**Kick-off: tracked firefighting robot with mist cannon**

Our company trains fire wardens and builds its own field equipment. The instructors need a small remote-controlled robot that drives up to a waste-bin or worktop training fire and covers it with mist while the class stands back. We build one this year.

**Transport.** It rides in a van locker 400 mm wide, 720 mm long and 700 mm high. Two people lift it out, so it may weigh 18 kg at most.

**Driving.** It does 0.3 m/s on level ground, climbs a 10-degree ramp and clears a 40 mm hose lying under it. Yards are wet, with small stones. If it dies, we tow it at 150 N.

**Mist.** The cannon's centre must work anywhere from 500 to 620 mm above the floor, and aim from level to 35 degrees up at any of these heights. Mist must reach 2 m. We spray indoors, so it uses no more than 2 litres a minute. Water comes by garden hose to a G1/2 connection, from any tap between 1.5 and 8 bar. A snagged hose pulls on that connection with 170 N.

**Power.** 12 V on board, at most 290 W with everything at rated load, and 0.2 hours of spraying per charge.

**Safety.** Trainees will put their hands on it. Guard openings follow ISO 13857, and a stop button on the robot cuts every drive. It should also report a flame in front of it. Its own mist falls back on it, and nothing may fail from that.

**Cost and making.** Materials and bought parts should stay near €2,500. Our prototype workshop builds it. There is no money for moulds, and the largest printer bed is 310 mm square.

**Design reasoning**

The locker, the tap and the missing moulds shape this robot more than strength does. Steel chains and sheet and a 7 Ah battery bring it to about 16 kg, so I size the drives for 157 N of weight.

**A cannon that stays level while it rises**

The cannon has to rise and fall, yet pack under 700 mm. A fixed mast at the upper working height would stand 620 + 114 = 734 mm high, too tall for the locker. A single swinging arm packs well, but from 500 to 620 mm a 300 mm arm swings 23 degrees, and the cannon would turn with it. The tilt would then need 58 degrees instead of 35. I use a parallelogram: two arms a side, 300 mm between pivots, with the pivots 38 mm apart at both ends. The yoke at the front stays upright without a sensor or a motor.

Two bought screw actuators of 100 mm stroke swing the arms from 12.8 degrees below level to 37.4 above. The trunnions, which carry the cannon, travel from 446 to 695 mm. I allow 2.5 kg for yoke and cannon, so they ask 25 N × 0.3 m = 7.5 N m, plus the arms. The actuators give 2 × 500 N × 0.084 m = 84 N m on their shortest lever. With so much in hand, the danger is one side leading and twisting the boom. Each actuator therefore has a stroke potentiometer and its own current limit, and the controller is to stop both at 1 mm of difference. The lead screws hold the load without a brake. That force could also crush a hand, so both current limits are set just above what lifting draws. The force they leave under the yoke is to be measured. The gap between each pair of arms needs soft foam as well. It narrows from 14 to 6 mm while the arms slide 31 mm past each other, and a rib and the ties' heads stand in it, so the foam's shape and hold are still to be worked out.

Two small actuators of 64 N tilt the cannon from 0 to 40 degrees. On 65 mm they give 8.3 N m. At 1.5 kg the cannon would ask only 1.5 N m if its centre lay 100 mm off the trunnions.

A slewing joint would aim the jet sideways, but the tracks already do that. Leaving it out saves a drive, a bearing and a swivelling hose.

**Tracks without a mould**

A rubber track of this size needs a mould. Printed links on pins would put all the pull through plastic eyes. I take 06B-1 roller chain with attachment tabs, 92 links a side, and let steel carry the pull. Each outer link carries a 58 mm pad of sintered nylon, which stands stones better than ASA. Its two studs are melted over under the tabs, which saves 184 small screws on 92 pads.

The printed sprocket has 36 teeth and a pitch radius of 54.6 mm. A bought gear motor turns it at 60 rpm: 36 × 9.525 mm a second is 0.34 m/s. At the rated 3 N m the two tracks pull 2 × 3 / 0.0546 = 110 N. The ramp takes 157 × sin 10° = 27 N, and I allow the same again for rolling.

The sprocket runs between two aluminium plates. The motor is flanged to the inner one, 4 mm thick. The outer one is 10 mm, so that a cap in it can house a 7 mm wide bearing for the hub's far end. This bearing keeps the chain's pull from hanging on the gearbox shaft alone. The cap floats 0.6 mm each way and is tightened last, where the bearing puts it. Tension screws draw the front idler forward.

Two sawn aluminium bars cross under the hull and carry both track units on M8 studs. The motors reach into the hull end to end, with 49 mm between their terminals. That keeps the robot to 360 mm over the stud ends.

**Mist from any tap**

A single plain jet of 2 litres a minute would reach further, but it would wet one spot and not cover the fire. Twelve bought nozzles pass 0.12 l/min each at 5 bar, 1.44 in all, and a fan carries the mist. A brushless motor drives a five-blade rotor directly in a 199 mm bore. I expect about 1,000 m³/h. Through the 180 mm mouth that is 0.278 / 0.0254 = 11 m/s.

Weak taps need a pump, and its bypass limits only the rise, to 4.5 bar. On an 8 bar tap the ring would see 12.5 bar, while its fittings bear 8. A reducer set to 1 bar ahead of the pump brings the most to 5.5. A 100-mesh strainer protects the 0.4 mm orifices.

The valve's shoulder bears on the floor's rear lip, so a snagged hose bends that lip. 170 N × 29.5 mm is 5.0 N m at the fold. If only 90 mm of its width works, 5,000 / (90 × 1.5² / 6) gives about 150 MPa. The 5052 sheet yields near 190, and the rear panel backs the lip.

**A wet end and a dry end**

The hull is 467 mm long, too long for the printer. Folded sheet needs no tooling and takes knocks: galvanised steel for deck, cover and sides, aluminium for floor pan and rear panel. Valve, reducer and pump stand at the rear, in a drained bay. A splash guard parts them from motors and battery, and roofs the motors under the cover's vents. Above the bay, a printed PETG frame ties the two posts together and forms a closed, gasketed box for the electronics. Its leads pass membrane grommets, and the shelf has weep holes.

The hose climbs the right upper arm and loops behind the cannon. The fan's leads take the left upper arm and enter the bell through a notch, where ties on a strut keep them from bending inside the duct. The tilt actuators' leads follow the lower arms.

Posts, arms, yoke, duct and wheels are ASA prints, which suits a single robot and the budget. The lower arms are 330 mm long and lie across the bed from corner to corner. Rotor, fan frame and guards are sintered nylon. It is nearly as strong across its layers as along them, bears the motor's heat, and bends where an ASA guard bar could snap into the blades. Sleeves and bushes are turned.

**Assembly and access**

The floor goes on the cross bars first. Water parts, splash guard, sides, electronics frame and posts follow, then the tracks. The chains are riveted round the wheels and the pads staked one by one. The boom and yoke come next. The cannon is built on the bench, laid into the open yoke and closed in with caps. Electronics and covers follow, and last the battery, through a gasketed hatch with four screws. It lifts out the same way once its leads and clamp are off. The rear panel's leads have a turn of slack, so it comes away before anything is unplugged.

**Check against the brief**

- Locker: met. 360 mm wide, about 612 long, and about 570 high with the boom down and the cannon level, in 400 × 720 × 700.
- Mass: to be weighed; about 16 kg planned, with the 7 Ah battery.
- Speed: met by the motor's rating, 0.34 m/s against 0.3.
- Ramp: the pull suffices; the nylon pads' grip on wet ground is to be tested.
- Wet yards with small stones: to be tested. The chain is plain steel and must be oiled, and nothing keeps stones off the sprockets; jamming would call for scrapers.
- Remote control: not shown. Radio and aerial are in the design; the handset and a stop on lost signal are not yet.
- Hose underneath: met for a hose lying lengthwise between the tracks, with 48 mm under the cross bars. Driving across one is to be tested.
- Cannon height and aim: met, 446 to 695 mm and 0 to 40 degrees. It cannot aim below level.
- Reach of 2 m: to be tested.
- Water: met, about 1.5 l/min at most of the 2 allowed, and 5.5 bar at most on any tap in the range. The inlet is G1/2.
- Power: met at the nominal 12 V, where 23 A make 276 W of the 290 allowed. A freshly charged battery stands at 12.7 V only at rest: 23 A through some 25 mΩ inside it take 0.6 V, and 23 × 12.1 = 278 W. The 25 mΩ is a guess, so this is to be measured; above 290 W the fan must be throttled.
- Spraying time: to be tested, and my main doubt. Standing still, fan, pump and valve take about 12 A, or 2.4 Ah in 0.2 hours. A lead battery emptied that fast may give only half its rating. From 5 Ah that would be 2.5, with next to nothing for driving, so I use a 7 Ah one: 3.5 − 2.4 leaves 1.1 Ah for driving.
- Tow: to be tested. The lug's eye sees only 150 N / 120 mm² = 1.3 MPa, but the insert's hold in the plastic and the bending of the 1 mm nose are not worked out.
- Snagged hose: to be tested; the lip holds on paper against a straight pull. A sideways one, some 55 mm out on the connector, is still to be worked out.
- ISO 13857: to be measured. The front guard's outer face is 20 mm from the rotor. For slots of 7 mm that would be the least allowed, with nothing to spare for the prints' scatter. Its slots are therefore 5.5 mm wide, for which 10 mm is enough; this costs some air. The rear guard keeps slots of 7 mm, as its outer face is 59 mm from the rotor.
- Stop button: met in the circuit; its relay feeds every drive. Whether inrush can weld its one contact must be worked out.
- Flame report: to be tested. The controller's firmware is still to be written.
- Mist falling back: to be tested. Ahead of and behind its side flanges the deck leaves 2 mm gaps along the hull sides, which silicone closes. The hatch's screws turn in closed clinch nuts, as they stand outside its gasket. The 1 mm gaps round the gear motors in the hull sides are open, and main switch, charge socket and stop button have no seal specified: all must be sealed before release.
- Cost: not costed. Bought chain, printed plastic, folded sheet and no slewing joint serve it.

Two weak spots remain. PLA would soften near 55 °C. A closed van can get as hot, and a soft boom could drop the cannon, so I print in ASA. It softens near 100 °C, so the robot must still keep its distance from the fire. It is also less stiff and warps more, so the long arms' straightness and the boom's sway are to be checked. The edges of deck and vented cover are broken by hand with a brush; if that is skipped, they stay sharp. Both drawings must demand it, with a check before fitting.

**Not yet safe to touch**

Trainees will put their hands on the robot, and between the arms a hand can still be crushed: this need is missed. The model that follows has no foam there. It has no guards either where the chains run onto sprockets and idlers, or where the tilting bell closes to 4 mm on the yoke. The foam, these guards and the measurement of the force under the yoke hold up its release.

design.py (build123d, millimetres) builds the pieces and their assembly, and ends with product, the parts list, where each made piece names the folder of its shop programs. Its other words: bodies: what moves as one, the first standing still; joins: how the copies of a body hold; joints: a tree, each at 0 in the pose drawn; loops: pins that close a linkage; couples: gears, screws, belts and cables; cables: drawn only; order: each copy with the way it comes from, and how far; show: about six seconds of the product at work; yearly: how many are made in a year; spec: the ratings, loads, sizes and flows of such a product; drives: what moves each axis; tools: tool points with their payload. Part 1 of 4:

FILE: design.py
"""Tracked firefighting robot with a mist cannon. The nose lies at y = 0 and faces -y; +x is the robot's left."""
import math
from cmath import phase, rect
from collections import defaultdict
from functools import cache

from build123d import *


SIDES = {"left": 1, "right": -1}
CLEAR = {2.2: 2.5, 2.9: 3.2, 3: 3.4, 4: 4.5, 5: 5.5, 6: 6.6, 8: 9}  # clearance holes
PILOT = {2.2: 1.7, 2.9: 2.3}  # holes for tapping screws in plastic
CLINCH_HOLE = {3: 4.2, 4: 5.4}
INSERT_LONG = {3: 5, 4: 5}  # heat-set inserts, in holes of d + 1
BEARING_BORE, BEARING_D, BEARING_W = 8, 22, 7  # ball bearing 608
PRESS, GLUE_GAP = 0.07, 0.2  # interference in reamed bearing seats; play in glued seats
LEAD_IN = 0.4
SHEET_BREAK, PLATE_BREAK = 0.2, 0.3  # on the cut edges that a hand meets

# Hull
SKIN, SKIN_BEND, SIDE_T = 1, 1, 0.8
HULL_X = 102  # inner faces of the hull sides
SIDE_X = HULL_X + SIDE_T
SKIN_X = HULL_X - SKIN - SKIN_BEND
FLOOR_Z, NOSE_Z, DECK_Z, ROOF_Z = 64, 160, 215, 368
DECK_Y, COVER_Y, ROOF_Y, REAR_Y = 45, 292, 322, 467
SIDE_SETBACK = 5
SIDE_WINDOW_AT, SIDE_WINDOW = (428, 262), (44, 90, 8)  # lightens the side where post and tower frame cover it
DECK_FLANGE_Y, DECK_FLANGE = (92, 244), 22
DECK_SCREWS = [(151, 201), (200, 201)]  # y, z
NOSE_SCREW_X, NOSE_SCREW_Z = 65, 81
COVER_LEAN = math.degrees(math.atan2(ROOF_Y - COVER_Y, ROOF_Z - DECK_Z))
COVER_FACE = Location((0, COVER_Y, DECK_Z), (90 - COVER_LEAN, 0, 0))  # y runs up the slope, z points out
COVER_FLANGE_UP, COVER_FLANGE = (10, 112), 30
COVER_FLANGE_TAPER = (24, 8)  # so that the cover comes straight down past the side grommets
ROOF_FLANGES_Y, ROOF_FLANGE = [(326, 405), (419, 463)], 18  # the lower pivot's bolt head stands between the two
ROOF_SEAL_L, ROOF_SEAL_LAP, ROOF_SEAL_H = 142, 2, 0.6  # clear sealant along both edges of the roof
COVER_SCREWS = [tuple((COVER_FACE * Pos(0, 51, -22)).position)[1:], (347, 357)]  # y, z
VENT_X, VENT_LONG, VENT_HIGH, VENT_FIRST, VENT_PITCH, VENTS = 36.5, 50, 4, 46, 9.3, 10
HATCH_Y, HATCH_W, HATCH_L, HATCH_T, HATCH_R = 172, 170, 196, 3, 12
HATCH_SCREWS = (146, 168)
HATCH_OPENING = (130, 160)
HATCH_RECESS, HATCH_RECESS_DEEP, GASKET_W, GASKET_T = (141, 171, 13), 1, 4, 1.5
FLOOR_T, FLOOR_BEND, FLOOR_LIP_Z, FLOOR_NOSE_Z, FLOOR_FLANGE_Y = 1.5, 1.5, 86, 145, (12, 456)
FLOOR_REAR_Z = 112  # the rear lip carries the water valve
FLOOR_SCREW_Z = 75
FLOOR_SCREWS = [(y, FLOOR_SCREW_Z) for y in (87, 274, 430)]
REAR_T, REAR_SCREW_X, REAR_TOP_SCREW_Z = 1.5, 65, 357
LUG_X, LUG_Z, LUG_W, LUG_OUT, LUG_D, LUG_TAB, LUG_SCREW_UP = 42, 117, 14, 12, 15, 4, 14
SHACKLE_PIN, SHACKLE_BAR, SHACKLE_EYE, SHACKLE_SPAN, SHACKLE_LEG = 6, 5.5, 13, 21, 28
ROOF_GROMMETS = {"hose": (-72, 420), "pod": (-45, 420), "lamp bar": (16, 440)}
SIDE_GROMMET = (348, 332)  # y, z
GROMMET, BIG_GROMMET = (18, 14), (25, 19)  # hole and bore, which passes the plugs of its leads
GLAND_AT, GLAND_THREAD, GLAND_BORE, GLAND_FLATS, GLAND_H, GLAND_NECK = (82, 400), 20, 14, 25, 27, 8
BOLT_HEAD_ROOM, LUG_HEAD_ROOM = 13, 11

# Tower frame and what the hull holds
TOWER_Y, TOWER_Z, SHELF_Z, TOWER_WALL, TOWER_WEB = 360, (135, 345), 205, 4, 2.4
TOWER_WIRE_X, TOWER_GASKET_ROOM, WEEP_D, WEEP_GRID = 87.5, 1, 3, (160, 90)
SHELF_T, SHELF_GROMMET = 2, (40, 415)
SPLASH_T, SPLASH_Y, SPLASH_KNEE, SPLASH_EAVE, SPLASH_FOOT, SPLASH_SCREW, SPLASH_GROMMET_Z = 1, 347, 178, (282, 208), 17, (70, 338), 156
TOWER_BOSS, TOWER_SCREW_X, TOWER_SCREW_Z = 12, 94, (211, 339)
BOARD_W, BOARD_H, BOARD_CORNER, BOARD_T, BOARD_Z, BOARD_Y = 164, 104, 3, 1.6, 275, 369
BOARD_HOLES = [(x, y) for x in (-77, 0, 77) for y in (-47, 47)]
BOARD = Location(Plane((0, BOARD_Y, BOARD_Z), (-1, 0, 0), (0, 1, 0)))
CONNECTORS = {  # poles, pitch, the socket's width, depth and height, the height over the plug, the pins' holes
    "XH2": (2, 2.5, 7.4, 5.8, 7, 9.8, 1), "XH3": (3, 2.5, 9.9, 5.8, 7, 9.8, 0.95), "XH4": (4, 2.5, 12.4, 5.8, 7, 9.8, 1), "VH2": (2, 3.96, 9.8, 8.5, 10.9, 16.5, 1.7),
    "PH2": (2, 2, 5.9, 4.5, 6, 8, 0.75), "PH3": (3, 2, 7.9, 4.5, 6, 8, 0.75), "XA2": (2, 2.5, 7.5, 6.4, 7.6, 9.8, 0.95),
    "XT30": (2, 5, 10.2, 5.2, 9, 18, 1.8), "XT60": (2, 7.2, 15.6, 8.2, 15.5, 24, 4.5), "MR30": (3, 3.5, 13, 5.2, 8, 16, 0)}
SOCKETS = {  # on the controller board; neighbours whose leads would do harm if swapped differ in series or pole count
    "battery": ("XT60", 38, -43), "charger": ("XA2", 14, 4), "main switch": ("XH2", 28, 4), "stop": ("XH2", 14, 43),
    "left track": ("VH2", -44, -43), "right track": ("VH2", 9, -43), "left lift": ("VH2", -62, 28), "right lift": ("VH2", 66, 28),
    "left stroke": ("XH3", -72, -2), "right stroke": ("XH3", 72, -2),
    "left tilt": ("XH2", -64, 43), "right tilt": ("XH2", 64, 43), "pump": ("VH2", 66, -43), "valve": ("XH2", -62, -43),
    "fan supply": ("XT30", -72, -30), "fan signal": ("PH3", -72, -12), "lamp bar": ("PH2", -45, 43), "pod": ("XH4", 45, 43)}
RADIO_AT, RADIO_JACK = (-10, 22), (-4, 28.5, 2.2)  # the radio module on the board, and its aerial jack
BATTERY = (65, 151, 94)  # sealed lead battery, 12 V 7 Ah
CRADLE_WALL, CRADLE_HIGH, CLAMP_SPAN, CLAMP_W, CLAMP_T, CLAMP_FOOT = 2, 14, 84, 16, 3, 6
FOAM_SQUEEZED = 4  # the 6 mm pad under the battery clamp, drawn as fitted
PUMP_AT, PUMP_AXIS_Z, PUMP_FEET, PUMP_PORT = (-25, 386), 28, (60, 60), (67, 10)
FUSE_HOLDER, FUSE_EAR, FUSE_EAR_T = (14, 32, 14), 14, 4  # its body without the cap; from its axis to its screw
VALVE_AT, STOP_AT, SWITCH_AT, CHARGE_AT = (0, 95), (0, 315), (0, 265), (45, 245)  # x, z at the rear
VALVE_NUT_ROOM, REAR_VENT_Z, SERVICE_LOOP = 34, 150, 40
INLET_THREAD = 20.96  # G1/2
VALVE_OUTLET, PORT_D, PORT_DEEP = (26, 30), 12, 10  # from the valve's axis and shoulder; the push-in ports
REDUCER_X, REDUCER_BODY, REDUCER_PORT, REDUCER_BONNET, REDUCER_SCREW_Y, REDUCER_TAPPED = 54, (24, 30, 38), 21, (24, 26), 10, 8

# Tracks
TRACK_X, LINKS, TRACK_START = 144, 92, 11  # the first pin lies that many degrees under the front idler's middle
PITCH, ROLLER_D, PIN_D, PIN_L, CHAIN_H = 9.525, 6.35, 3.28, 13.5, 8.26  # roller chain 06B-1, ISO 606
INNER_LINK, OUTER_LINK = (5.72, 8.53), (8.63, 10.73)  # between and over the plates
TAB_W, TAB_UP, TAB_OUT, TAB_HOLE, TAB_HOLE_X = 8, 6.5, 13.5, 3.5, PITCH  # K1 attachments on both plates of each outer link
TAB_T = (OUTER_LINK[1] - OUTER_LINK[0]) / 2
PAD_W, PAD_L, PAD_T = 58, 17, 3.5
PAD_OUT = TAB_UP + PAD_T  # from the pins to the tread
PAD_STUD, PAD_HEAD = 3.3, (5, 4.4, 1.2)  # the low staked heads' two diameters and height
PAD_RIB_W, PAD_RIB_H, PAD_RIB_X = 3.6, 2, 6
PAD_WINDOWS = [[(10.6, -4.5), (16, -4.5), (12.6, 3)], [(14, 4.5), (18.5, -4.5), (21, -4.5), (16.5, 4.5)], [(19, 4.5), (22.8, -3), (26, 4.5)]]
PAD_EYE = (9, 4)
PAD_COLOURS = ["White", "Blue", "Black", "Blue", "Black"] + ["White", "Blue", "Black"] * 13 + ["Blue", "Black"]  # from the front, over the top
TEETH, SPROCKET_W, TOOTH_TIP, TOOTH_LEAD, SPROCKET_AT = 36, 5.2, 3.2, 1.2, (325, 123)
SPROCKET_R = PITCH / 2 / math.sin(math.pi / TEETH)
IDLER_R, ROAD_R, ROAD_W = 32, 16, 25
WHEEL_FLANGE, WHEEL_GROOVE = 7, (14.4, 16.8)  # the flanges reach past the pins' ends; the groove's width at floor and mouth
IDLER_PIN_R = math.hypot(IDLER_R + CHAIN_H / 2, PITCH / 2)
IDLERS = [(y, PAD_OUT + IDLER_PIN_R) for y in (136.5, 428)]
ROAD_WHEELS = [(y, PAD_OUT + CHAIN_H / 2 + ROAD_R) for y in (200, 274, 348)]
TENSION_BACK, TENSION_AHEAD = 0.5, 6  # the front idler's travel: 1.7 ahead pull a new chain taut, the rest takes up wear
PLATE_GAP, INNER_PLATE_T, OUTER_PLATE_T = 26, 4, 10
WHEEL_SHIM = 2  # between plate and bearing
WHEEL_SHOULDER = PLATE_GAP / 2 - WHEEL_SHIM - BEARING_W
IDLER_W = PLATE_GAP - 2 * WHEEL_SHIM
NOSE_FLAT = 16.5  # from the front axle to the flat on each plate's nose, on which a tension screw stands
TUG_W, TUG_T, TUG_STEP_D, TUG_BORE = 20, 1.5, 12, 8.2  # the chain tug's blade bridges the slot, and its step bears on the inner ring only
TUG_LUG_X, TUG_LUG_H, TUG_SCREW_Z, TUG_SCREW_LONG = (NOSE_FLAT + 1, NOSE_FLAT + 7), 6.5, 2.4, 16
INNER_PLATE_X, OUTER_PLATE_X = TRACK_X - PLATE_GAP / 2 - INNER_PLATE_T, TRACK_X + PLATE_GAP / 2
PLATE_FACE_X = OUTER_PLATE_X + OUTER_PLATE_T
BEAM_H, BEAM_AHEAD, HUMP_R, LOBE_R, TOWER_FOOT_W, TOWER_TOP_W, TOWER_OVER = 28, 3.5, 13, 10, 84, 64, 25
BAR, BAR_Y, BAR_SCREW_X = 16, (237, 311), 82  # cross bars
BAR_HOLE, BAR_HOLE_PITCH, BAR_HOLE_COUNT = 10, 16, 9  # they lighten the bar along its neutral axis
BAR_Z = FLOOR_Z - BAR / 2
STUD_IN, STUD_TAPPED, STUD_DRILLED, STUD_LONG = 12, 17, 22, 65
AXLE_HOLES = [(at, 8.5) for at in [IDLERS[1]] + [(y, BAR_Z) for y in BAR_Y]] + [(at, CLEAR[5]) for at in ROAD_WHEELS]
CAP_SPIGOT, CAP_T, CAP_D, CAP_SCREW_R, CAP_EAR, CAP_SUNK = 28, 7, 34, 20, 12, 3.5
CAP_FLOAT = 0.6  # each way, so that the cap centres itself on the hub's bearing
MOTOR_D, MOTOR_PILOT, MOTOR_PCD, MOTOR_HOLE, MOTOR_SHAFT, MOTOR_GEAR, MOTOR_CAN = 36, 22, 28, 3.2, 8, 39.5, 57  # 36 mm planetary gear motor
HUB_D, HUB_FLANGE_D, HUB_NECK_D, HUB_PCD = 26, 44, 12, 35
HUB_BACK, HUB_FLANGE_T, HUB_SCREW_Z, HUB_BORE_DEEP = 10.5, 5, -6.5, 13.2  # from the sprocket's middle; the bore's end stops on the shaft
HUB_SLIT, HUB_CROSS_SLIT, HUB_ROOT_X = 2.5, 1.6, 5  # two slits free the clamp's jaws as far as their root
HUB_CLAMP_X, HUB_HEAD_SEAT, SET_SCREW_LONG = -7, (-2, 7.5), 8  # the clamp screw's axis, and the corner of the step for its head
HUB_JOURNAL = BEARING_BORE + 0.008  # m5 in the bearing
CAP_SEAT = 2  # from the plate's face to the bearing
HUB_END = PLATE_FACE_X - CAP_SEAT - TRACK_X

# Boom
POST_W, POST_WALL, POST_WEB = 54, 5, 4
POST_X = SIDE_X + POST_W / 2
POST_Y, POST_TOP, POST_KNEE, POST_FOOT = (362, 468), 412, 205, (446, 120)
POST_INNER_Y, POST_WING = 384, (510, 350, 290)  # the inner wall's front edge; its rear wing's y, and the z of its two corners
POST_SCREWS = [(396, 330), (448, 322), (396, 235), (450, 150)]  # y, z
POST_TIE_HOLES = [(456, 296), (456, 275), (456, 192)]
PIVOT_Y, LOWER_Z, UPPER_Z = 412, 360, 398
ARM, ARM_ANGLE, LIFT_RANGE = 300, 23.5, (-12.8, 37.4)  # angles from level; the range is the actuators' whole stroke
ARM_W, ARM_END_W, ARM_END_X, LOWER_H, UPPER_H = 26, 16, 103, 30, 18
LOWER_CRANK, UPPER_CRANK = ((208, 270), (208, 258)), ((208, 268), (232, 278))  # where the outer and the inner face turn
BUSH_D, BUSH_FLANGE_D, BUSH_BORE, PIVOT_PLAY, END_PLAY = 10, 14, 6.1, 0.2, 0.2
LIFT_FOOT, LIFT_EYE = (423, 195), (176, 31)  # y, z; along and under the lower arm
LIFT_CLOSED, LIFT_STROKE, LIFT_ROD, LIFT_LUG, LIFT_PIN, LIFT_TUBE_END, LIFT_CAP, LIFT_MOTOR_OFF = 200, 100, 20, 18, 6.4, 162, 18, 36
LIFT_TUBE_X, LIFT_CAP_PROUD = 15, 0.5
LIFT_CAP_X = LIFT_TUBE_X + LIFT_CAP_PROUD
LIFT_TIE_Z, LIFT_LEAD_Y, LIFT_LEAD_BEND, STROKE_LEAD_OFF = 147, 3.5, 11, 3  # a tie round each actuator's cap holds the motor's pair, and the stroke lead beside it
POST_PIVOTS, PIVOT_HOLE = [(PIVOT_Y, UPPER_Z), (PIVOT_Y, LOWER_Z), LIFT_FOOT], 6.2
BRACKET_T, BRACKET_L, BRACKET_SCREWS, BRACKET_EAR_R = 2, 46, 34, 8

# Yoke; its own origin is the middle of the lower front edge
YOKE_Y, YOKE_Z, YOKE_D, YOKE_WEB = 105, 465, 50, 20
YOKE_X, PRONG_X, YOKE_FLARE_Z, PRONG_FOOT_Z, SADDLE_X, SADDLE_Z, TRUNNION_UP = 118, 135, (87, 107), 120, 40, 38, 167
YOKE_BUSH_L = ARM_END_W + 1
SLOT_W, SLOT_LEAD, SLOT_FRONT, SLOT_TOP, CHEEK_X, CHEEK_TOP = YOKE_BUSH_L + 0.3, 1.5, 15, 83, 76, 63
YOKE_NUT_X, NUT_POCKET = 91, 10.3  # the floor of the pivot nuts' pockets, and their width across flats
DOWEL_D, DOWEL_L, DOWELS = 5, 20, [(13.5, 6.5), (6, 19)]  # between the halves; y, z
DOWEL_SLIP = 5.1  # the dowels sit snug in the left half, and slip into these holes of the right one
WASHER_SEAT = (12.4, 1.6)  # under the pivot screws' heads
SPLICE_W, SPLICE_T, SPLICE_SCREWS = 50, 4, (26, 18)
COVER_W, COVER_H, COVER_T, COVER_UP, COVER_SCREW_GRID = 48, 88, 3, 170, (28, 58)
COVER_RECESS = [(16, 0, 1), (-16, 17, 1), (-16, -17, 1)]
TRUNNION_BEARING_X = 119.5
TILT_X, TILT_FOOT, TILT_EYE, EAR_T, EAR_R = 102, (-11, 8), 4.2, 5, 5.5
TILT_CLOSED, TILT_STROKE, TILT_ROD, TILT_LUG, TILT_CASE_END, TILT_TUBE_END = 118, 50, 9, 8, 42, 97
YOKE = Pos(0, YOKE_Y, YOKE_Z)
TRUNNION = (YOKE_Y + YOKE_D / 2, YOKE_Z + TRUNNION_UP)
YOKE_PIVOTS = [(PIVOT_Y - ARM * math.cos(math.radians(ARM_ANGLE)), z + ARM * math.sin(math.radians(ARM_ANGLE))) for z in (LOWER_Z, UPPER_Z)]

# Duct; its own z runs from the trunnions to the mouth
TILT_ANGLE, TILT_RANGE = 21, (0, 40)  # the range is the actuators' whole stroke
DUCT = Location((0, *TRUNNION), (90 - TILT_ANGLE, 0, 0))
STEEPEST = DUCT * Rot(TILT_ANGLE - TILT_RANGE[1], 0, 0)
DUCT_R, BELL_R, DUCT_WALL, DUCT_BACK, FLARE, DUCT_FRONT = 102.5, 112, 3, -105, (-78, -52), 144
DUCT_BORE_R = DUCT_R - DUCT_WALL
DUCT_ROOM = 3.8  # from the duct to yoke and arms
TRUNNION_BOSS_X, TRUNNION_BOSS_D = (96, 106), 24
TILT_PIN, TILT_BOSS_X = (-42.8, 58.5), (84, 97)  # y, z on the duct
COLLAR_R, MOUTH_R, MOUTH, COLLAR_SPIGOT = 103.5, 93, 186, 6
CONE = math.degrees(math.atan2(COLLAR_R - MOUTH_R, MOUTH - DUCT_FRONT))
NOZZLES, RING_R, RING_Z = 12, 102.5, 166
TUBE_D, TUBE_BORE, TUBE_SWOLLEN, TEE_RUN, TEE_D, TEE_TAIL, STEM_D, STEM_L, NOZZLE_D, NOZZLE_L = 6, 4, 7, 11, 7.5, 6, 8, 24, 13, 14
BARB_L, BARB_D, BARB_RIDGE, BARB_BORE = 10, 4.6, 5.2, 2.8  # for tube of 4 bore
FERRULE_BORE, FERRULE_D, FERRULE_L, FERRULE_BACK = 6.6, 7.6, 5, 0.5  # as crimped, between the barb's root and its ridge
WATER_BAR = (1, 4.5)  # the reducer's setting, and the most that the pump adds to it
EYELET_Z, EYELET_D, EYELET_H = 177, 9, 3
CLIP_UP, CLIP_L = 10, 8  # along the stems
RIM_R, RIM_T, RIM_SCREW_R = 114, 5, 103
RIM_SLOT = 4  # radial, under the screws' heads: rim and fan frame may shrink unequally
GUARD_BAR, GUARD_SPOKES = 2, 12
FRONT_GRID, REAR_GRID = (22, 7.5, 10, 4), (25, 9, 8, 3)  # hub, pitch, rings, and the ring from which outward a stay between each two spokes keeps every bar's span under 22
GUARD_Z, GUARD_VANE = -8.5, 10  # 20 from the rotor; ISO 13857 asks 10 for slots up to 6 wide (5.5 in front), and 20 for slots up to 8 (7 at the rear)
FAN_FRAME_DEEP, FAN_SCREW_Z, FAN_MOTOR_Z, FAN_HUB_D, STRUT_T = 20, -91, -77, 44, 4
FAN_MOTOR_D, FAN_MOTOR_H, FAN_MOTOR_HOLES, FAN_SHAFT, FAN_FLATS = 41.8, 26.5, [(12.5, 0), (-12.5, 0), (0, 9.5), (0, -9.5)], 6, 5  # outrunner 3508
FAN_LEAD_AT, FAN_LEAD_NOTCH = (8, -97), (4, 14)  # y, z where the leads leave the bell's left flank; the notch's width and depth
STRUT_TIES, TIE_W, TIE_T, TIE_NOTCH = (54, 82), 4.8, 1.2, (5.4, 1.5)  # along the fan frame's left strut
TIE_HEAD = (7, 7, 4.5)
P_CLIP_D, P_CLIP_W, P_CLIP_T, P_CLIP_HOLE, P_CLIP_SCREW, P_CLIP_END, P_CLIP_UP = 5, 10, 1.2, 4.4, 10.5, 15.5, 125
ROTOR_R, ROTOR_HUB_D, ROTOR_H, ROTOR_WEB, BLADES = 97, 56, 22, 6, 5
BLADE_ROWS = [(24, 26, 38, 3.2), (60, 34, 20, 2.6), (98, 34, 13, 2)]  # radius, chord, pitch angle, thickness
POD_TURN, POD_Z, POD_H, POD_W, POD_CORNER, POD_LENS_R, POD_PITCH, POD_BOARD = 168, (124, 149), 17, 47, 3, 112, 7, (34, 8)
POD_SCREW_TURN, POD_SCREW_Z, POD_OVER_COLLAR = 10.5, 133, 0.5
POD_LAMPS = ("White lamp", "Red lamp", "Flame sensor", "Red lamp", "White lamp")
LAMP_Y, LAMP_BAR, LAMPS, LAMP_PITCH, LAMP_BOARD = 339, (90, 18, 14), 10, 7.5, (76, 10)
LED_D, LENS_WALL, LED_FLANGE = 5, 6, 1
LAMP_WIRE_PITCH, WIRE_CLIP_H = 4, 3
LAMP_WIRES, POD_WIRES = [(LAMP_PITCH, way * LAMP_WIRE_PITCH / 2) for way in (1, -1)], [((k - 1.5) * POD_PITCH, 0) for k in range(4)]
BOARD_PLAY, BACK_T, BACK_SPIGOT, SENSOR_H = 0.6, 0.8, 2, 4.5
SENSOR_SUNK = 0.5  # its face, behind the pod's front
THIN_WIRE, MOTOR_WIRE, FAN_WIRE, BATTERY_WIRE, PAIR = 1.2, 1.8, 2.4, 3.6, ("red", "black")  # 0.25, 0.75, 1.5 and 4 mm2, thin wall
STROKE_LEAD = 2.2  # three cores

UP = (Align.CENTER, Align.CENTER, Align.MIN)
DOWN = (Align.CENTER, Align.CENTER, Align.MAX)
FLIP, DIAGONAL = Rot(180, 0, 0), Rot(0, 0, 45)
BRACKET_INSERTS = [Pos(0, -LIFT_EYE[0] + way * BRACKET_SCREWS / 2, -LOWER_H / 2) * FLIP for way in (-1, 1)]


def across(side, x, y, z):
    """A place on one side of the robot: its z points outward, its x up."""
    return Location(Plane((side * x, y, z), (0, 0, 1), (side, 0, 0)))


def forward(x, y, z):
    return Location((x, y, z), (90, 0, 0))


def rearward(x, y, z):
    return Location(Plane((x, y, z), (-1, 0, 0), (0, 1, 0)))


def grid(dx, dy):
    return [Pos(i * dx / 2, j * dy / 2) for i in (-1, 1) for j in (-1, 1)]


def circle_of(r, count, start=0):
    return [Rot(0, 0, start + k * 360 / count) * Pos(r, 0) for k in range(count)]


def drill(places, d, depth):
    """Holes in the part being built, from each place down its z."""
    with Locations(*places):
        Cylinder(d / 2, depth, align=DOWN, mode=Mode.SUBTRACT)


def rounded(corners):
    """A face from corners (u, v) or (u, v, radius)."""
    area = sum(a[0] * b[1] - b[0] * a[1] for a, b in zip(corners, corners[1:] + corners[:1]))
    with BuildSketch() as outline:
        Polygon(*[c[:2] for c in (corners if area > 0 else corners[::-1])], align=None)
        for u, v, radius in [c for c in corners if len(c) == 3]:
            fillet(outline.vertices().sort_by_distance((u, v, 0))[0], radius)
    return outline.sketch


def folded(line, t, r):
    """The section of a folded sheet whose metal lies to the right of the line."""
    points = [Vector(p) for p in line]
    rights = [Vector((b - a).Y, -(b - a).X).normalized() for a, b in zip(points, points[1:])]
    near, far = [line[0]], [tuple(points[0] + rights[0] * t)[:2]]
    for p, a, b in zip(points[1:], rights, rights[1:]):
        q, turns_right = p + (a + b) * (t / (1 + a.dot(b))), a.cross(b).Z < 0
        near.append((p.X, p.Y, r + t * turns_right))
        far.append((q.X, q.Y, r + t * (not turns_right)))
    return rounded(near + [line[-1], tuple(points[-1] + rights[-1] * t)[:2]] + far[::-1])


def turned(corners):
    """A half section (radius, z), ready to revolve about z."""
    return Plane.XZ * rounded(corners)


def rims(part, z, radius):
    """The circular edges of that radius at that height."""
    return [e for e in part.edges().filter_by(GeomType.CIRCLE) if abs(e.radius - radius) < 0.01 and abs(e.arc_center.Z - z) < 0.01]


SHELF_GROMMETS = [Pos(side * SHELF_GROMMET[0], SHELF_GROMMET[1], SHELF_Z + SHELF_T) for side in (1, -1)]
TOWER_GROMMETS = [Pos(*at, TOWER_Z[1]) for at in (ROOF_GROMMETS["pod"], ROOF_GROMMETS["lamp bar"], GLAND_AT)]
TOWER_GROMMETS += [forward(side * TOWER_WIRE_X, TOWER_Y, SIDE_GROMMET[1]) for side in (1, -1)]  # for the actuators' leads
REDUCER = Pos(REDUCER_X, REAR_Y - FLOOR_T - VALVE_OUTLET[1], FLOOR_Z + FLOOR_T)  # in line with the valve's outlet
REDUCER_PORTS = [across(side, REDUCER_PORT, 0, VALVE_AT[1] - FLOOR_Z - FLOOR_T) for side in (-1, 1)]
REDUCER_SCREWS = [Pos(0, way * REDUCER_SCREW_Y) * FLIP for way in (-1, 1)]
BAR_HOLES = [forward((k - (BAR_HOLE_COUNT - 1) / 2) * BAR_HOLE_PITCH, -BAR / 2, 0) for k in range(BAR_HOLE_COUNT)]
HUB_SCREWS = circle_of(HUB_PCD / 2, 4, 60)
HUB_CLAMP = rearward(HUB_CLAMP_X, HUB_HEAD_SEAT[1], HUB_SCREW_Z)
TEES = [at * Pos(0, 0, RING_Z) * Rot(0, -CONE, 0) for at in circle_of(RING_R, NOZZLES, 90 - 180 / NOZZLES)]  # x outward, z along the stem
BARB_ROOTS = [forward(0, -TEE_RUN / 2, 0), rearward(0, TEE_RUN / 2, 0), Pos(0, 0, -TEE_TAIL) * FLIP]  # the last on the feed cross only
EYELET_R = COLLAR_R - (EYELET_Z - DUCT_FRONT) * math.tan(math.radians(CONE))
EYELETS = [at * Pos(0, 0, EYELET_Z) * Rot(0, 90 - CONE, 0) * Pos(0, 0, EYELET_H) for at in circle_of(EYELET_R, NOZZLES, -90)]
HOSE_EYES = [Rot(0, 0, 90 - 180 / NOZZLES) * Pos(DUCT_R + 4, 0, z) for z in (10, 100)]
WIRE_CLIPS = [Rot(0, 0, turn) * Pos(DUCT_R + WIRE_CLIP_H, 0, z) * Rot(slant, 0, 0) for turn, z, slant in ((177, 18, 50), (159, 52, 22))]
FAN_SCREWS = [at * Pos(0, 0, FAN_SCREW_Z) * Rot(0, 90, 0) for at in circle_of(BELL_R, 4)]
P_CLIP_SEAT = rearward((YOKE_X + PRONG_X) / 2, YOKE_D, P_CLIP_UP)  # on the back of the left prong
POD_SCREWS = [Rot(0, 0, turn) * Pos(DUCT_BORE_R, 0, POD_SCREW_Z) * Rot(0, -90, 0) for turn in (-POD_SCREW_TURN, POD_SCREW_TURN)]
LAMP_SCREWS = [(side * (LAMP_BAR[0] / 2 - 3.4), LAMP_BAR[1] / 2) for side in (-1, 1)]
LAMP_LENSES = [forward((k - (LAMPS - 1) / 2) * LAMP_PITCH, 0, LAMP_BAR[2] / 2) for k in range(LAMPS)]
POD_LENSES = [Pos(POD_LENS_R, k * POD_PITCH, POD_Z[1]) for k in range(-2, 3)]


# Hull

def break_cut_edges(sheet):
    """Chamfers the cut edges of the skin being built, on both faces; they are brushed so by hand, before it is folded"""
    through = [e for e in sheet.edges() if abs(e.length - SKIN) < 0.001]
    cuts = [f for f in sheet.faces() if any(e in through for e in f.edges())]
    chamfer([e for f in cuts for e in f.edges() if e not in through], SHEET_BREAK)


def side_flanges(face, span, deep, brushed):
    """The pair of flanges that are folded down from a face of the skin, inside the hull sides."""
    start, end = span
    with BuildPart() as flanges:
        section = folded([(SKIN_X - 5, 0), (HULL_X, 0), (HULL_X, -deep)], SKIN, SKIN_BEND)
        extrude(face * (Plane.XZ.offset(-end) * section), end - start)
        if brushed:
            break_cut_edges(flanges)
        mirror(about=Plane.YZ)
    return flanges.part


def make_deck(brushed=True):
    with BuildPart() as deck:
        extrude(Plane.YZ * folded([(0, FLOOR_Z), (0, NOSE_Z), (DECK_Y, DECK_Z), (COVER_Y - 0.3, DECK_Z)], SKIN, SKIN_BEND), SKIN_X, both=True)
        with BuildSketch(Plane.XY.offset(DECK_Z)):
            with Locations((0, HATCH_Y)):
                RectangleRounded(*HATCH_OPENING, 8)
        extrude(amount=-SKIN, mode=Mode.SUBTRACT)
        if brushed:
            break_cut_edges(deck)
        add(side_flanges(Pos(0, 0, DECK_Z), DECK_FLANGE_Y, DECK_FLANGE, brushed))
        drill([Pos(0, HATCH_Y, DECK_Z) * at for at in grid(*HATCH_SCREWS)], CLINCH_HOLE[3], SKIN)
        for side in (-1, 1):
            drill([across(side, HULL_X, *at) for at in DECK_SCREWS], CLINCH_HOLE[3], SKIN)
            drill([forward(side * NOSE_SCREW_X, 0, NOSE_SCREW_Z)], CLEAR[3], SKIN)
            drill([forward(side * LUG_X, 0, LUG_Z + up) for up in (0, LUG_SCREW_UP)], CLEAR[4], SKIN)
    return deck.part


def make_vented_cover(brushed=True):
    with BuildPart() as cover:
        extrude(Plane.YZ * folded([(COVER_Y, DECK_Z), (ROOF_Y, ROOF_Z), (REAR_Y, ROOF_Z), (REAR_Y, ROOF_Z - ROOF_FLANGE)], SKIN, SKIN_BEND), SKIN_X, both=True)
        with BuildSketch(Plane(COVER_FACE)):
            with Locations((0, VENT_FIRST + VENT_PITCH * (VENTS - 1) / 2)), GridLocations(2 * VENT_X, VENT_PITCH, 2, VENTS):
                RectangleRounded(VENT_LONG, VENT_HIGH, 1)
        extrude(amount=-SKIN, mode=Mode.SUBTRACT)
        if brushed:
            break_cut_edges(cover)
        for face, span, deep in [(COVER_FACE, COVER_FLANGE_UP, COVER_FLANGE)] + [(Pos(0, 0, ROOF_Z), span, ROOF_FLANGE) for span in ROOF_FLANGES_Y]:
            add(side_flanges(face, span, deep, brushed))
        top, (long, less) = COVER_FLANGE_UP[1], COVER_FLANGE_TAPER
        corner = rounded([(top - long, -COVER_FLANGE), (top, -COVER_FLANGE), (top, less - COVER_FLANGE)])
        extrude(COVER_FACE * (Plane.YZ * corner), HULL_X, both=True, mode=Mode.SUBTRACT)
        drill([across(side, HULL_X, *at) for side in (-1, 1) for at in COVER_SCREWS], CLINCH_HOLE[3], SKIN)
        drill([rearward(side * REAR_SCREW_X, REAR_Y, REAR_TOP_SCREW_Z) for side in (-1, 1)], CLINCH_HOLE[3], SKIN)
        drill([Pos(*at, ROOF_Z) for at in ROOF_GROMMETS.values()], GROMMET[0], SKIN)
        drill([Pos(*GLAND_AT, ROOF_Z)], GLAND_THREAD + 0.2, SKIN)
        drill([Pos(x, LAMP_Y + y, ROOF_Z) for x, y in LAMP_SCREWS], CLEAR[2.9], SKIN)
    return cover.part


def make_hull_side():
    outline = [(SIDE_SETBACK, FLOOR_Z, 2), (REAR_Y, FLOOR_Z, 2), (REAR_Y, ROOF_Z - SKIN, 2), (ROOF_Y + 3, ROOF_Z - SKIN, 2), (COVER_Y + 3, DECK_Z - 2, 2),
               (DECK_Y + SIDE_SETBACK, DECK_Z - 2, 2), (SIDE_SETBACK, NOSE_Z - 2, 2)]
    with BuildPart() as side:
        with BuildSketch(Plane.YZ):
            add(rounded(outline))
            for spots, d in ((DECK_SCREWS + COVER_SCREWS + FLOOR_SCREWS, CLEAR[3]), (POST_SCREWS, CLEAR[4]), ([SPROCKET_AT], MOTOR_D + 2),
                             ([LIFT_FOOT], BOLT_HEAD_ROOM), ([SIDE_GROMMET], GROMMET[0])):
                with Locations(*spots):
                    Circle(d / 2, mode=Mode.SUBTRACT)
            SlotCenterPoint((PIVOT_Y, ROOF_Z), (PIVOT_Y, LOWER_Z), BOLT_HEAD_ROOM, mode=Mode.SUBTRACT)
            with Locations(SIDE_WINDOW_AT):
                RectangleRounded(*SIDE_WINDOW, mode=Mode.SUBTRACT)
        extrude(amount=SIDE_T / 2, both=True)
    return side.part


def make_floor():
    top, half = FLOOR_Z + FLOOR_T, HULL_X - FLOOR_T - FLOOR_BEND
    with BuildPart() as floor:
        extrude(Plane.YZ * folded([(REAR_Y, FLOOR_REAR_Z), (REAR_Y, FLOOR_Z), (SKIN, FLOOR_Z), (SKIN, FLOOR_NOSE_Z)], FLOOR_T, FLOOR_BEND), half, both=True)
        section = folded([(HULL_X, FLOOR_LIP_Z), (HULL_X, FLOOR_Z), (half - 5, FLOOR_Z)], FLOOR_T, FLOOR_BEND)
        flange = extrude(Plane.XZ.offset(-FLOOR_FLANGE_Y[1]) * section, FLOOR_FLANGE_Y[1] - FLOOR_FLANGE_Y[0])
        mirror(flange, Plane.YZ)
        for side in (-1, 1):
            drill([across(side, HULL_X, *at) for at in FLOOR_SCREWS], CLINCH_HOLE[3], FLOOR_T)
            drill([forward(side * NOSE_SCREW_X, SKIN, NOSE_SCREW_Z), rearward(side * REAR_SCREW_X, REAR_Y, FLOOR_SCREW_Z)], CLINCH_HOLE[3], FLOOR_T)
            drill([forward(side * LUG_X, SKIN, LUG_Z + LUG_SCREW_UP), Pos(side * CLAMP_SPAN / 2, HATCH_Y, top)], CLINCH_HOLE[4], FLOOR_T)
            drill([forward(side * LUG_X, SKIN, LUG_Z)], LUG_HEAD_ROOM, FLOOR_T)
            drill([Pos(side * SPLASH_SCREW[0], SPLASH_SCREW[1], top)], CLEAR[3], FLOOR_T)
            drill([Pos(side * BAR_SCREW_X, y, top) for y in BAR_Y], CLEAR[5], FLOOR_T)
            drill([Pos(side * BAR_SCREW_X, REAR_Y - 22, top)], 6, FLOOR_T)  # drains
        drill([Pos(*PUMP_AT, top) * at for at in grid(*PUMP_FEET)], CLINCH_HOLE[4], FLOOR_T)
        drill([REDUCER * at * Pos(0, 0, FLOOR_T) for at in REDUCER_SCREWS], CLEAR[3], FLOOR_T)
        drill([rearward(VALVE_AT[0], REAR_Y, VALVE_AT[1])], 21.5, FLOOR_T)
    return floor.part


def make_splash_guard():
    """Parts the wet bay from motors and battery, and roofs the motors under the vents"""
    foot, half = FLOOR_Z + FLOOR_T, HULL_X - 0.5
    with BuildPart() as guard:
        extrude(Plane.YZ * folded([SPLASH_EAVE, (SPLASH_Y, SPLASH_KNEE), (SPLASH_Y, foot), (SPLASH_Y - SPLASH_FOOT, foot)], SPLASH_T, SKIN_BEND), half, both=True)
        with BuildSketch(Plane.XZ.offset(-SPLASH_Y)):
            with Locations(*[(side * HULL_X, FLOOR_Z) for side in (-1, 1)]):
                Rectangle(2 * (FLOOR_T + FLOOR_BEND), 2 * (FLOOR_LIP_Z + 0.5 - FLOOR_Z))  # round the floor's flanges
        extrude(amount=SPLASH_FOOT, mode=Mode.SUBTRACT)
        drill([Pos(side * SPLASH_SCREW[0], SPLASH_SCREW[1], foot + SPLASH_T) for side in (-1, 1)], CLINCH_HOLE[3], SPLASH_T)
        drill([rearward(0, SPLASH_Y, SPLASH_GROMMET_Z)], BIG_GROMMET[0], SPLASH_T)
    return guard.part


def make_rear_panel():
    screws = [(side * x, z) for side in (-1, 1) for x, levels in ((REAR_SCREW_X, (FLOOR_SCREW_Z, REAR_TOP_SCREW_Z)), (TOWER_SCREW_X, TOWER_SCREW_Z)) for z in levels]
    with BuildPart() as panel:
        with BuildSketch(Plane.XZ):
            with Locations((0, (FLOOR_Z + ROOF_Z - SKIN) / 2)):
                RectangleRounded(2 * HULL_X, ROOF_Z - SKIN - FLOOR_Z, 2)
            for spots, d in ((screws, CLEAR[3]), ([VALVE_AT], VALVE_NUT_ROOM), ([STOP_AT], 16.2), ([CHARGE_AT], 8.2)):
                with Locations(*spots):
                    Circle(d / 2, mode=Mode.SUBTRACT)
            with Locations(SWITCH_AT):
                Rectangle(19.2, 13, mode=Mode.SUBTRACT)  # cut-out of a 21 x 15 rocker switch
            with Locations((0, REAR_VENT_Z)), GridLocations(VENT_LONG + 6, VENT_PITCH, 2, 6):
                RectangleRounded(VENT_LONG, VENT_HIGH, 1, mode=Mode.SUBTRACT)  # air for the pump
        extrude(amount=-REAR_T)
    return panel.part


def make_cross_bar():
    with BuildPart() as bar:
        Box(2 * INNER_PLATE_X, BAR, BAR)
        ends = [across(side, INNER_PLATE_X, 0, 0) for side in (-1, 1)]
        drill(ends, 8, STUD_TAPPED)
        drill(ends, 6.8, STUD_DRILLED)
        drill([Pos(side * BAR_SCREW_X, 0, BAR / 2) for side in (-1, 1)], 5, BAR)
        drill(BAR_HOLES, BAR_HOLE, BAR)
    return bar.part


def tower_rim():
    """The band round the electronics bay's open back, on which its gasket lies"""
    wide, high = 2 * (HULL_X - TOWER_WALL), TOWER_Z[1] - TOWER_WEB - SHELF_Z - SHELF_T
    with BuildSketch(Plane.XZ.offset(-REAR_Y)) as rim:
        with Locations((0, SHELF_Z + SHELF_T + high / 2)):
            Rectangle(wide + 2 * GASKET_W, high + 2 * GASKET_W)
            Rectangle(wide, high, mode=Mode.SUBTRACT)
    return rim.sketch


def make_tower_frame():  # ties the posts together, and is the closed box of controller and speed controller
    low, high = TOWER_Z
    deep = REAR_Y - TOWER_Y
    with BuildPart() as frame:
        with Locations((0, TOWER_Y + deep / 2, SHELF_Z)):
            Box(2 * HULL_X, deep, SHELF_T, align=UP)
        with Locations((0, TOWER_Y + deep / 2, high)):
            Box(2 * HULL_X, deep, TOWER_WEB, align=DOWN)
        for z, lip in ((high, GASKET_W - TOWER_WEB), (SHELF_Z, SHELF_T - GASKET_W)):  # lid and shelf swell to the gasket's width
            extrude(Plane.YZ * rounded([(REAR_Y - 2 * GASKET_W, z), (REAR_Y - GASKET_W, z + lip), (REAR_Y, z + lip), (REAR_Y, z)]), HULL_X, both=True)
        with Locations((0, TOWER_Y + TOWER_WEB / 2, SHELF_Z)):
            Box(2 * HULL_X, TOWER_WEB, high - SHELF_Z, align=UP)
        with BuildSketch(Plane.YZ.offset(-HULL_X), Plane.YZ.offset(HULL_X - TOWER_WALL)):
            Polygon((TOWER_Y, high), (TOWER_Y, SHELF_Z), (REAR_Y - 35, low), (REAR_Y, low), (REAR_Y, high), align=None)
            with Locations(*POST_SCREWS):
                Circle(CLEAR[4] / 2, mode=Mode.SUBTRACT)
            with Locations(LIFT_FOOT):
                Circle(7, mode=Mode.SUBTRACT)
        extrude(amount=TOWER_WALL)
        rear = [rearward(side * TOWER_SCREW_X, REAR_Y, z) for side in (-1, 1) for z in TOWER_SCREW_Z]
        inner = TOWER_SCREW_X - TOWER_BOSS / 2
        with BuildSketch(*[Plane.XY.offset(z) for z in TOWER_SCREW_Z]):
            Polygon((inner, REAR_Y), (inner, REAR_Y - 10), (HULL_X, REAR_Y - 26), (HULL_X, REAR_Y), align=None)
            mirror(about=Plane.YZ)
        extrude(amount=TOWER_BOSS / 2, both=True)
        standoffs = [BOARD * Pos(at) for at in BOARD_HOLES]
        with Locations(*standoffs):
            Cylinder(4, BOARD_Y - TOWER_Y, align=DOWN)
        drill(rear + standoffs, 4, INSERT_LONG[3] + 2)
        extrude(tower_rim(), TOWER_GASKET_ROOM, mode=Mode.SUBTRACT)  # the screws' bosses stay proud, and set the gasket's squeeze
        drill(TOWER_GROMMETS, GROMMET[0], TOWER_WEB)
        drill(SHELF_GROMMETS, BIG_GROMMET[0], SHELF_T)
        drill([Pos(0, TOWER_Y + deep / 2, SHELF_Z + SHELF_T) * at for at in grid(*WEEP_GRID)], WEEP_D, SHELF_T)  # drains into the wet bay
    return frame.part


def make_hatch():
    with BuildPart() as hatch:
        with BuildSketch():
            RectangleRounded(HATCH_W, HATCH_L, HATCH_R)
        extrude(amount=HATCH_T)
        chamfer(hatch.edges().group_by(Axis.Z)[-1], 0.6)
        drill([Pos(0, 0, HATCH_T) * at for at in grid(*HATCH_SCREWS)], CLEAR[3], HATCH_T)
        with BuildSketch():
            RectangleRounded(*HATCH_RECESS)
        extrude(amount=HATCH_RECESS_DEEP, mode=Mode.SUBTRACT)  # for the gasket
    return hatch.part


def make_tow_lug():
    with BuildPart() as lug:
        with BuildSketch(Plane.XZ):
            add(rounded([(-LUG_W / 2, 0), (LUG_W / 2, 0), (LUG_W / 2, LUG_SCREW_UP + 6, 3), (-LUG_W / 2, LUG_SCREW_UP + 6, 3)]))
        extrude(amount=LUG_TAB)
        with BuildSketch(Plane.YZ):
            Rectangle(LUG_OUT, LUG_D, align=(Align.MAX, Align.CENTER))
            with Locations((-LUG_OUT, 0)):
                Circle(LUG_D / 2)
                Circle(SHACKLE_PIN / 2 + 0.2, mode=Mode.SUBTRACT)
        extrude(amount=LUG_W / 2, both=True)
        drill([rearward(0, 0, LUG_SCREW_UP)], CLEAR[4], LUG_TAB)
        drill([rearward(0, 0, 0)], 5, INSERT_LONG[4] + 2)
    return lug.part


def make_battery_cradle():
    with BuildPart() as cradle:
        with BuildSketch():
            RectangleRounded(BATTERY[0] + 1 + 2 * CRADLE_WALL, BATTERY[1] + 1 + 2 * CRADLE_WALL, 3)
            SlotCenterToCenter(CLAMP_SPAN, 12)
        extrude(amount=CRADLE_HIGH)
        with Locations((0, 0, CRADLE_WALL)):
            Box(BATTERY[0] + 1, BATTERY[1] + 1, CRADLE_HIGH, align=UP, mode=Mode.SUBTRACT)
        with BuildSketch():
            with GridLocations(0, BATTERY[1] / 2, 1, 2):
                RectangleRounded(BATTERY[0] - 16, BATTERY[1] / 2 - 18, 5)
        extrude(amount=CRADLE_WALL, mode=Mode.SUBTRACT)
        drill([Pos(side * CLAMP_SPAN / 2, 0, CRADLE_HIGH) for side in (-1, 1)], CLEAR[4], CRADLE_HIGH)
    return cradle.part


def make_battery_clamp():
    inner, top, tip = BATTERY[0] / 2 + 0.5, CRADLE_WALL + BATTERY[2] + FOAM_SQUEEZED - CRADLE_HIGH, CLAMP_SPAN / 2 + 6
    half = [(inner, top), (inner, 1), (inner + 1, 0), (tip, 0), (tip, CLAMP_FOOT), (inner + CLAMP_T, CLAMP_FOOT, 1.5), (inner + CLAMP_T, top + CLAMP_FOOT, 5)]
    with BuildPart() as clamp:
        extrude(Plane.XZ * rounded(half + [(-x, *rest) for x, *rest in half[::-1]]), CLAMP_W / 2, both=True)
        drill([Pos(side * CLAMP_SPAN / 2, 0, CLAMP_FOOT) for side in (-1, 1)], CLEAR[4], CLAMP_FOOT)
        drill([Pos(0, 0, top + CLAMP_FOOT)], PILOT[2.9], CLAMP_FOOT)  # for the fuse holder
    return clamp.part


def make_lamp_bar():
    wide, deep, high = LAMP_BAR
    with BuildPart() as bar:
        Box(wide, deep, high, align=(Align.CENTER, Align.MIN, Align.MIN))
        chamfer(bar.edges().filter_by(Axis.Z), 1.5)
        with Locations(rearward(0, deep, high / 2)):
            Box(LAMP_BOARD[0] + BOARD_PLAY, LAMP_BOARD[1] + BOARD_PLAY, deep - LENS_WALL, align=DOWN, mode=Mode.SUBTRACT)
        drill(LAMP_LENSES, LED_D + GLUE_GAP, LENS_WALL)
        drill([Pos(at) * FLIP for at in LAMP_SCREWS], PILOT[2.9], 10)
    return bar.part


def pocket_back(board, wires):
    """Glued into the mouth of a lamp board's pocket; the same glue seals the wires in their holes."""
    wide, high = (size + BOARD_PLAY for size in board)
    with BuildPart() as back:
        with BuildSketch():
            RectangleRounded(wide - GLUE_GAP, high - GLUE_GAP, 1.2)
        extrude(amount=BACK_SPIGOT)
        chamfer(back.edges().group_by(Axis.Z)[-1], LEAD_IN)
        with BuildSketch():
            RectangleRounded(wide + 2 * BACK_T, high + 2 * BACK_T, 2)
        extrude(amount=-BACK_T)
        drill([Pos(*at, BACK_SPIGOT) for at in wires], 2, BACK_SPIGOT + BACK_T)
    return back.part

def make_lamp_back():
    return pocket_back(LAMP_BOARD, LAMP_WIRES)


def make_pod_back():
    return pocket_back(POD_BOARD, POD_WIRES)


def make_circuit_board(wide, high, corner):
    with BuildPart() as board:
        with BuildSketch():
            RectangleRounded(wide, high, corner)
        extrude(amount=BOARD_T)
    return board.part


def make_controller_board():
    with BuildPart() as board:
        add(make_circuit_board(BOARD_W, BOARD_H, BOARD_CORNER))
        drill([Pos(*at, BOARD_T) for at in BOARD_HOLES], 3.2, BOARD_T)
        for kind, u, v in SOCKETS.values():
            poles, pitch, *_, d = CONNECTORS[kind]
            drill([Pos(u + (k - (poles - 1) / 2) * pitch, v, BOARD_T) for k in range(poles)], d, BOARD_T)
    return board.part


def make_lamp_board():
    return make_circuit_board(*LAMP_BOARD, 1)


def make_pod_board():
    return make_circuit_board(*POD_BOARD, 1)


# Tracks

def make_track_pad(staked=True):  # nylon and not ASA, which would crack on stones
    """It lies on the two tabs of an outer link, whose pins run along x; its studs are melted over under them. The tread faces +z."""
    root, tip, high = PAD_HEAD
    with BuildPart() as pad:
        with BuildSketch(Plane.XY.offset(TAB_UP)):
            RectangleRounded(PAD_W, PAD_L, 1)
            SlotOverall(*PAD_EYE, rotation=90, mode=Mode.SUBTRACT)
            for side in (-1, 1):
                for window in PAD_WINDOWS:
                    add(rounded([(side * x, y) for x, y in window]), mode=Mode.SUBTRACT)
        extrude(amount=PAD_T)
        with BuildSketch(Plane.XZ.offset(-PAD_L / 2), Plane.XZ.offset(PAD_L / 2 - PAD_RIB_W)):  # ribs under the wings
            for side in (-1, 1):
                add(rounded([(side * PAD_RIB_X, TAB_UP), (side * PAD_RIB_X, TAB_UP - PAD_RIB_H), (side * TAB_OUT, TAB_UP - PAD_RIB_H), (side * (PAD_W / 2 - 2), TAB_UP)]))
        extrude(amount=PAD_RIB_W)
        with Locations(*[Pos(side * TAB_HOLE_X, 0, TAB_UP - TAB_T) * FLIP for side in (-1, 1)]):
            Cylinder(PAD_STUD / 2, TAB_T, align=DOWN)
            if staked:
                Cone(root / 2, tip / 2, high, align=UP)
            else:
                Cylinder(PAD_STUD / 2, high * (root ** 2 + root * tip + tip ** 2) / 3 / PAD_STUD ** 2, align=UP)
    return pad.part


def make_sprocket():
    with BuildPart() as sprocket:
        Cylinder(SPROCKET_R + TOOTH_TIP, SPROCKET_W)
        chamfer(sprocket.edges().filter_by(GeomType.CIRCLE), TOOTH_LEAD)  # leads the teeth in between the links' plates
        with BuildSketch():
            with PolarLocations(SPROCKET_R, TEETH):
                Circle(ROLLER_D / 2 + 0.1)
                Polygon((-1.1, -3.06), (4, -4.9), (4, 4.9), (-1.1, 3.06), align=None)  # flanks open at 20 degrees
            with PolarLocations(36, 8, 22.5):
                Circle(9)
            with Locations(*HUB_SCREWS):
                Circle(CLEAR[4] / 2)
            Circle(HUB_D / 2 + 0.15)
        extrude(amount=SPROCKET_W / 2, both=True, mode=Mode.SUBTRACT)
        chamfer(rims(sprocket, SPROCKET_W / 2, HUB_D / 2 + 0.15), 0.8)
    return sprocket.part


def make_sprocket_hub():  # its clamp grips the motor's shaft with 7 N m, and the set screw stands on the flat
    seat, shoulder, journal = SPROCKET_W / 2, HUB_END - BEARING_W, HUB_JOURNAL / 2
    with BuildPart() as hub:
        revolve(turned([(0, -HUB_BACK), (HUB_D / 2, -HUB_BACK), (HUB_D / 2, seat), (HUB_FLANGE_D / 2, seat), (HUB_FLANGE_D / 2, seat + HUB_FLANGE_T),
                        (HUB_NECK_D / 2, seat + HUB_FLANGE_T), (HUB_NECK_D / 2, shoulder), (journal, shoulder), (journal, HUB_END), (0, HUB_END)]), Axis.Z)
        drill([Pos(0, 0, -HUB_BACK) * FLIP], MOTOR_SHAFT, HUB_BORE_DEEP)
        drill([Pos(0, 0, -HUB_BACK) * FLIP], MOTOR_SHAFT - 0.2, HUB_BORE_DEEP + 1)
        chamfer(hub.edges().group_by(Axis.Z)[0] + hub.edges().group_by(Axis.Z)[-1], LEAD_IN)
        with Locations((HUB_ROOT_X, 0, -seat)):
            Box(HUB_D, HUB_FLANGE_D, HUB_CROSS_SLIT, align=(Align.MAX, Align.CENTER, Align.MIN), mode=Mode.SUBTRACT)
        with BuildSketch(Plane.XY.offset(-HUB_BACK)):
            Rectangle(HUB_D, HUB_SLIT, align=(Align.MAX, Align.CENTER))
            with Locations(HUB_HEAD_SEAT):
                RectangleRounded(HUB_D, HUB_D, HUB_SLIT / 2, align=(Align.MAX, Align.MIN))
        extrude(amount=HUB_BACK - seat, mode=Mode.SUBTRACT)
        drill([Pos(0, 0, seat + HUB_FLANGE_T) * at for at in HUB_SCREWS], 4, HUB_FLANGE_T)
        drill([HUB_CLAMP], CLEAR[4], HUB_HEAD_SEAT[1])
        drill([HUB_CLAMP], 4, HUB_D)
        drill([across(1, HUB_D / 2, 0, HUB_SCREW_Z)], 5, HUB_D / 2)
    return hub.part


def make_wheel(radius, wide, windows=0):
    half, (floor, mouth), seat, shoulder = wide / 2, WHEEL_GROOVE, (BEARING_D - PRESS) / 2, WHEEL_SHOULDER
    upper = [(radius, floor / 2), (radius + WHEEL_FLANGE, mouth / 2), (radius + WHEEL_FLANGE, half), (seat + LEAD_IN, half), (seat, half - LEAD_IN), (seat, shoulder), (seat - 1.2, shoulder - 1.2)]
    with BuildPart() as wheel:
        revolve(turned(upper + [(r, -z) for r, z in upper[::-1]]), Axis.Z)
        if windows:
            drill([Pos(0, 0, half) * at for at in circle_of((radius + seat) / 2, windows)], radius - seat - 8, wide)
    return wheel.part


def make_idler():
    return make_wheel(IDLER_R, IDLER_W, 7)


def make_road_wheel():
    return make_wheel(ROAD_R, ROAD_W)


def make_chain_tug():
    """Lies between the front idler and a track plate, whose face is z = 0. A screw in its lug stands on the plate's nose and draws the axle toward +x"""
    back, front = TUG_LUG_X
    with BuildPart() as tug:
        with BuildSketch():
            Circle(TUG_W / 2)
            Rectangle(front, TUG_W, align=(Align.MIN, Align.CENTER))
        extrude(amount=-TUG_T)
        with Locations(((back + front) / 2, 0)):
            Box(front - back, TUG_W, TUG_LUG_H, align=UP)
        Cylinder(TUG_STEP_D / 2, WHEEL_SHIM, align=DOWN)
        drill([Pos()], TUG_BORE, WHEEL_SHIM)
        drill([across(1, front, 0, TUG_SCREW_Z)], 4, front - back)
    return tug.part


def track_plate_outline():
    (front, level), (rear, _), (y, z) = *IDLERS, SPROCKET_AT
    with BuildSketch() as plate:
        with Locations(((front - BEAM_AHEAD + rear) / 2, level)):
            SlotCenterToCenter(rear - front + BEAM_AHEAD, BEAM_H)
        add(rounded([(y - TOWER_FOOT_W / 2, level), (y + TOWER_FOOT_W / 2, level), (y + TOWER_TOP_W / 2, z + TOWER_OVER, 14), (y - TOWER_TOP_W / 2, z + TOWER_OVER, 14)]))
        with Locations((BAR_Y[0], BAR_Z)):
            SlotCenterToCenter(16, 2 * HUMP_R)
        with Locations(*ROAD_WHEELS):
            Circle(LOBE_R)
        with Locations((front + (TENSION_BACK - TENSION_AHEAD) / 2, level)):
            SlotCenterToCenter(TENSION_BACK + TENSION_AHEAD, 8.5, mode=Mode.SUBTRACT)
        with Locations((front - NOSE_FLAT, level)):
            Rectangle(BEAM_H, BEAM_H, align=(Align.MAX, Align.CENTER), mode=Mode.SUBTRACT)
        for at, d in AXLE_HOLES:
            with Locations(at):
                Circle(d / 2, mode=Mode.SUBTRACT)
    return Plane.YZ * plate.sketch


def make_outer_track_plate():
    with BuildPart() as plate:
        extrude(track_plate_outline(), OUTER_PLATE_T / 2, both=True)
        cap = across(1, OUTER_PLATE_T / 2, *SPROCKET_AT)
        drill([cap], CAP_SPIGOT, OUTER_PLATE_T)
        drill([cap * at for at in circle_of(CAP_SCREW_R, 3)], 3, OUTER_PLATE_T)
    return plate.part


def make_inner_track_plate():
    with BuildPart() as plate:
        extrude(track_plate_outline(), INNER_PLATE_T / 2, both=True)
        motor = across(1, INNER_PLATE_T / 2, *SPROCKET_AT)
        drill([motor], MOTOR_PILOT + 0.2, INNER_PLATE_T)
        drill([motor * at for at in circle_of(MOTOR_PCD / 2, 4, 45)], MOTOR_HOLE, INNER_PLATE_T)
        with BuildSketch(Plane(motor * Pos(-40, 0))):
            RectangleRounded(30, 48, 8)
        extrude(amount=-INNER_PLATE_T, mode=Mode.SUBTRACT)
    return plate.part


def make_bearing_cap():
    with BuildPart() as cap:
        with BuildSketch() as flange:
            Circle(CAP_D / 2)
            with PolarLocations(CAP_SCREW_R / 2, 3):
                SlotCenterToCenter(CAP_SCREW_R, CAP_EAR)
            fillet([v for v in flange.vertices() if abs(math.hypot(v.X, v.Y) - CAP_D / 2) < 0.01], 4)
        extrude(amount=CAP_T)
        chamfer(cap.edges().group_by(Axis.Z)[-1], 1)
        Cylinder(CAP_SPIGOT / 2 - CAP_FLOAT, OUTER_PLATE_T, align=DOWN)
        seat = BEARING_D / 2  # H7: it slides over the outer ring
        revolve(turned([(0, -OUTER_PLATE_T), (seat, -OUTER_PLATE_T), (seat, -CAP_SEAT), (0, 0.6 * seat - CAP_SEAT)]), Axis.Z, mode=Mode.SUBTRACT)  # ends in the drill's point
        chamfer(cap.edges().group_by(Axis.Z)[0], LEAD_IN)
        screws = [Pos(0, 0, CAP_T) * at for at in circle_of(CAP_SCREW_R, 3)]
        drill(screws, 3 + 2 * CAP_FLOAT, CAP_T)
        drill(screws, WASHERS[3][1] + 2 * CAP_FLOAT, CAP_SUNK)
    return cap.part


def sleeve_edge(d, bore):
    return 0.3 if d - bore > 2 else 0.15


def make_sleeve(d, bore, long, flange_d=0, flange=0):
    """A turned spacer from z = 0 up, with its flange at the bottom."""
    with BuildPart() as sleeve:
        Cylinder(d / 2, long, align=UP)
        if flange:
            Cylinder(flange_d / 2, flange, align=UP)
        drill([Pos(0, 0, long)], bore, long)
        chamfer(sleeve.edges().group_by(Axis.Z)[-1], sleeve_edge(d, bore))
    return sleeve.part


POST_GAP = POST_W - 2 * POST_WALL
SLEEVES = {  # diameter, bore, length, flange diameter, flange length
    "Plate spacer": (14, 8.4, PLATE_GAP),
    "Idler washer": (12, 8.2, WHEEL_SHIM),
    "Idler spacer": (12, 8.2, 2 * WHEEL_SHOULDER),
    "Axle bush": (BEARING_BORE, 5.2, PLATE_GAP / 2, 12, WHEEL_SHIM),
    "Arm bush": (BUSH_D - PIVOT_PLAY, BUSH_BORE, POST_GAP / 2, BUSH_FLANGE_D, (POST_GAP - ARM_W) / 2 - END_PLAY),
    "Yoke bush": (BUSH_D - PIVOT_PLAY, BUSH_BORE, YOKE_BUSH_L),
    "Rod bush": (LIFT_PIN - 0.1, 5.1, ARM_W - 2 * BRACKET_T),
    "Eye bush": (TILT_EYE - 0.1, 3.1, TILT_X + TILT_LUG / 2 + END_PLAY - TILT_BOSS_X[1], 8, TILT_X - TILT_LUG / 2 - END_PLAY - TILT_BOSS_X[1]),
    "Actuator spacer": (12, BUSH_BORE, (POST_GAP - LIFT_LUG) / 2 - END_PLAY),
    "Trunnion spacer": (12, 8.2, TRUNNION_BEARING_X - TRUNNION_BOSS_X[1]),
}
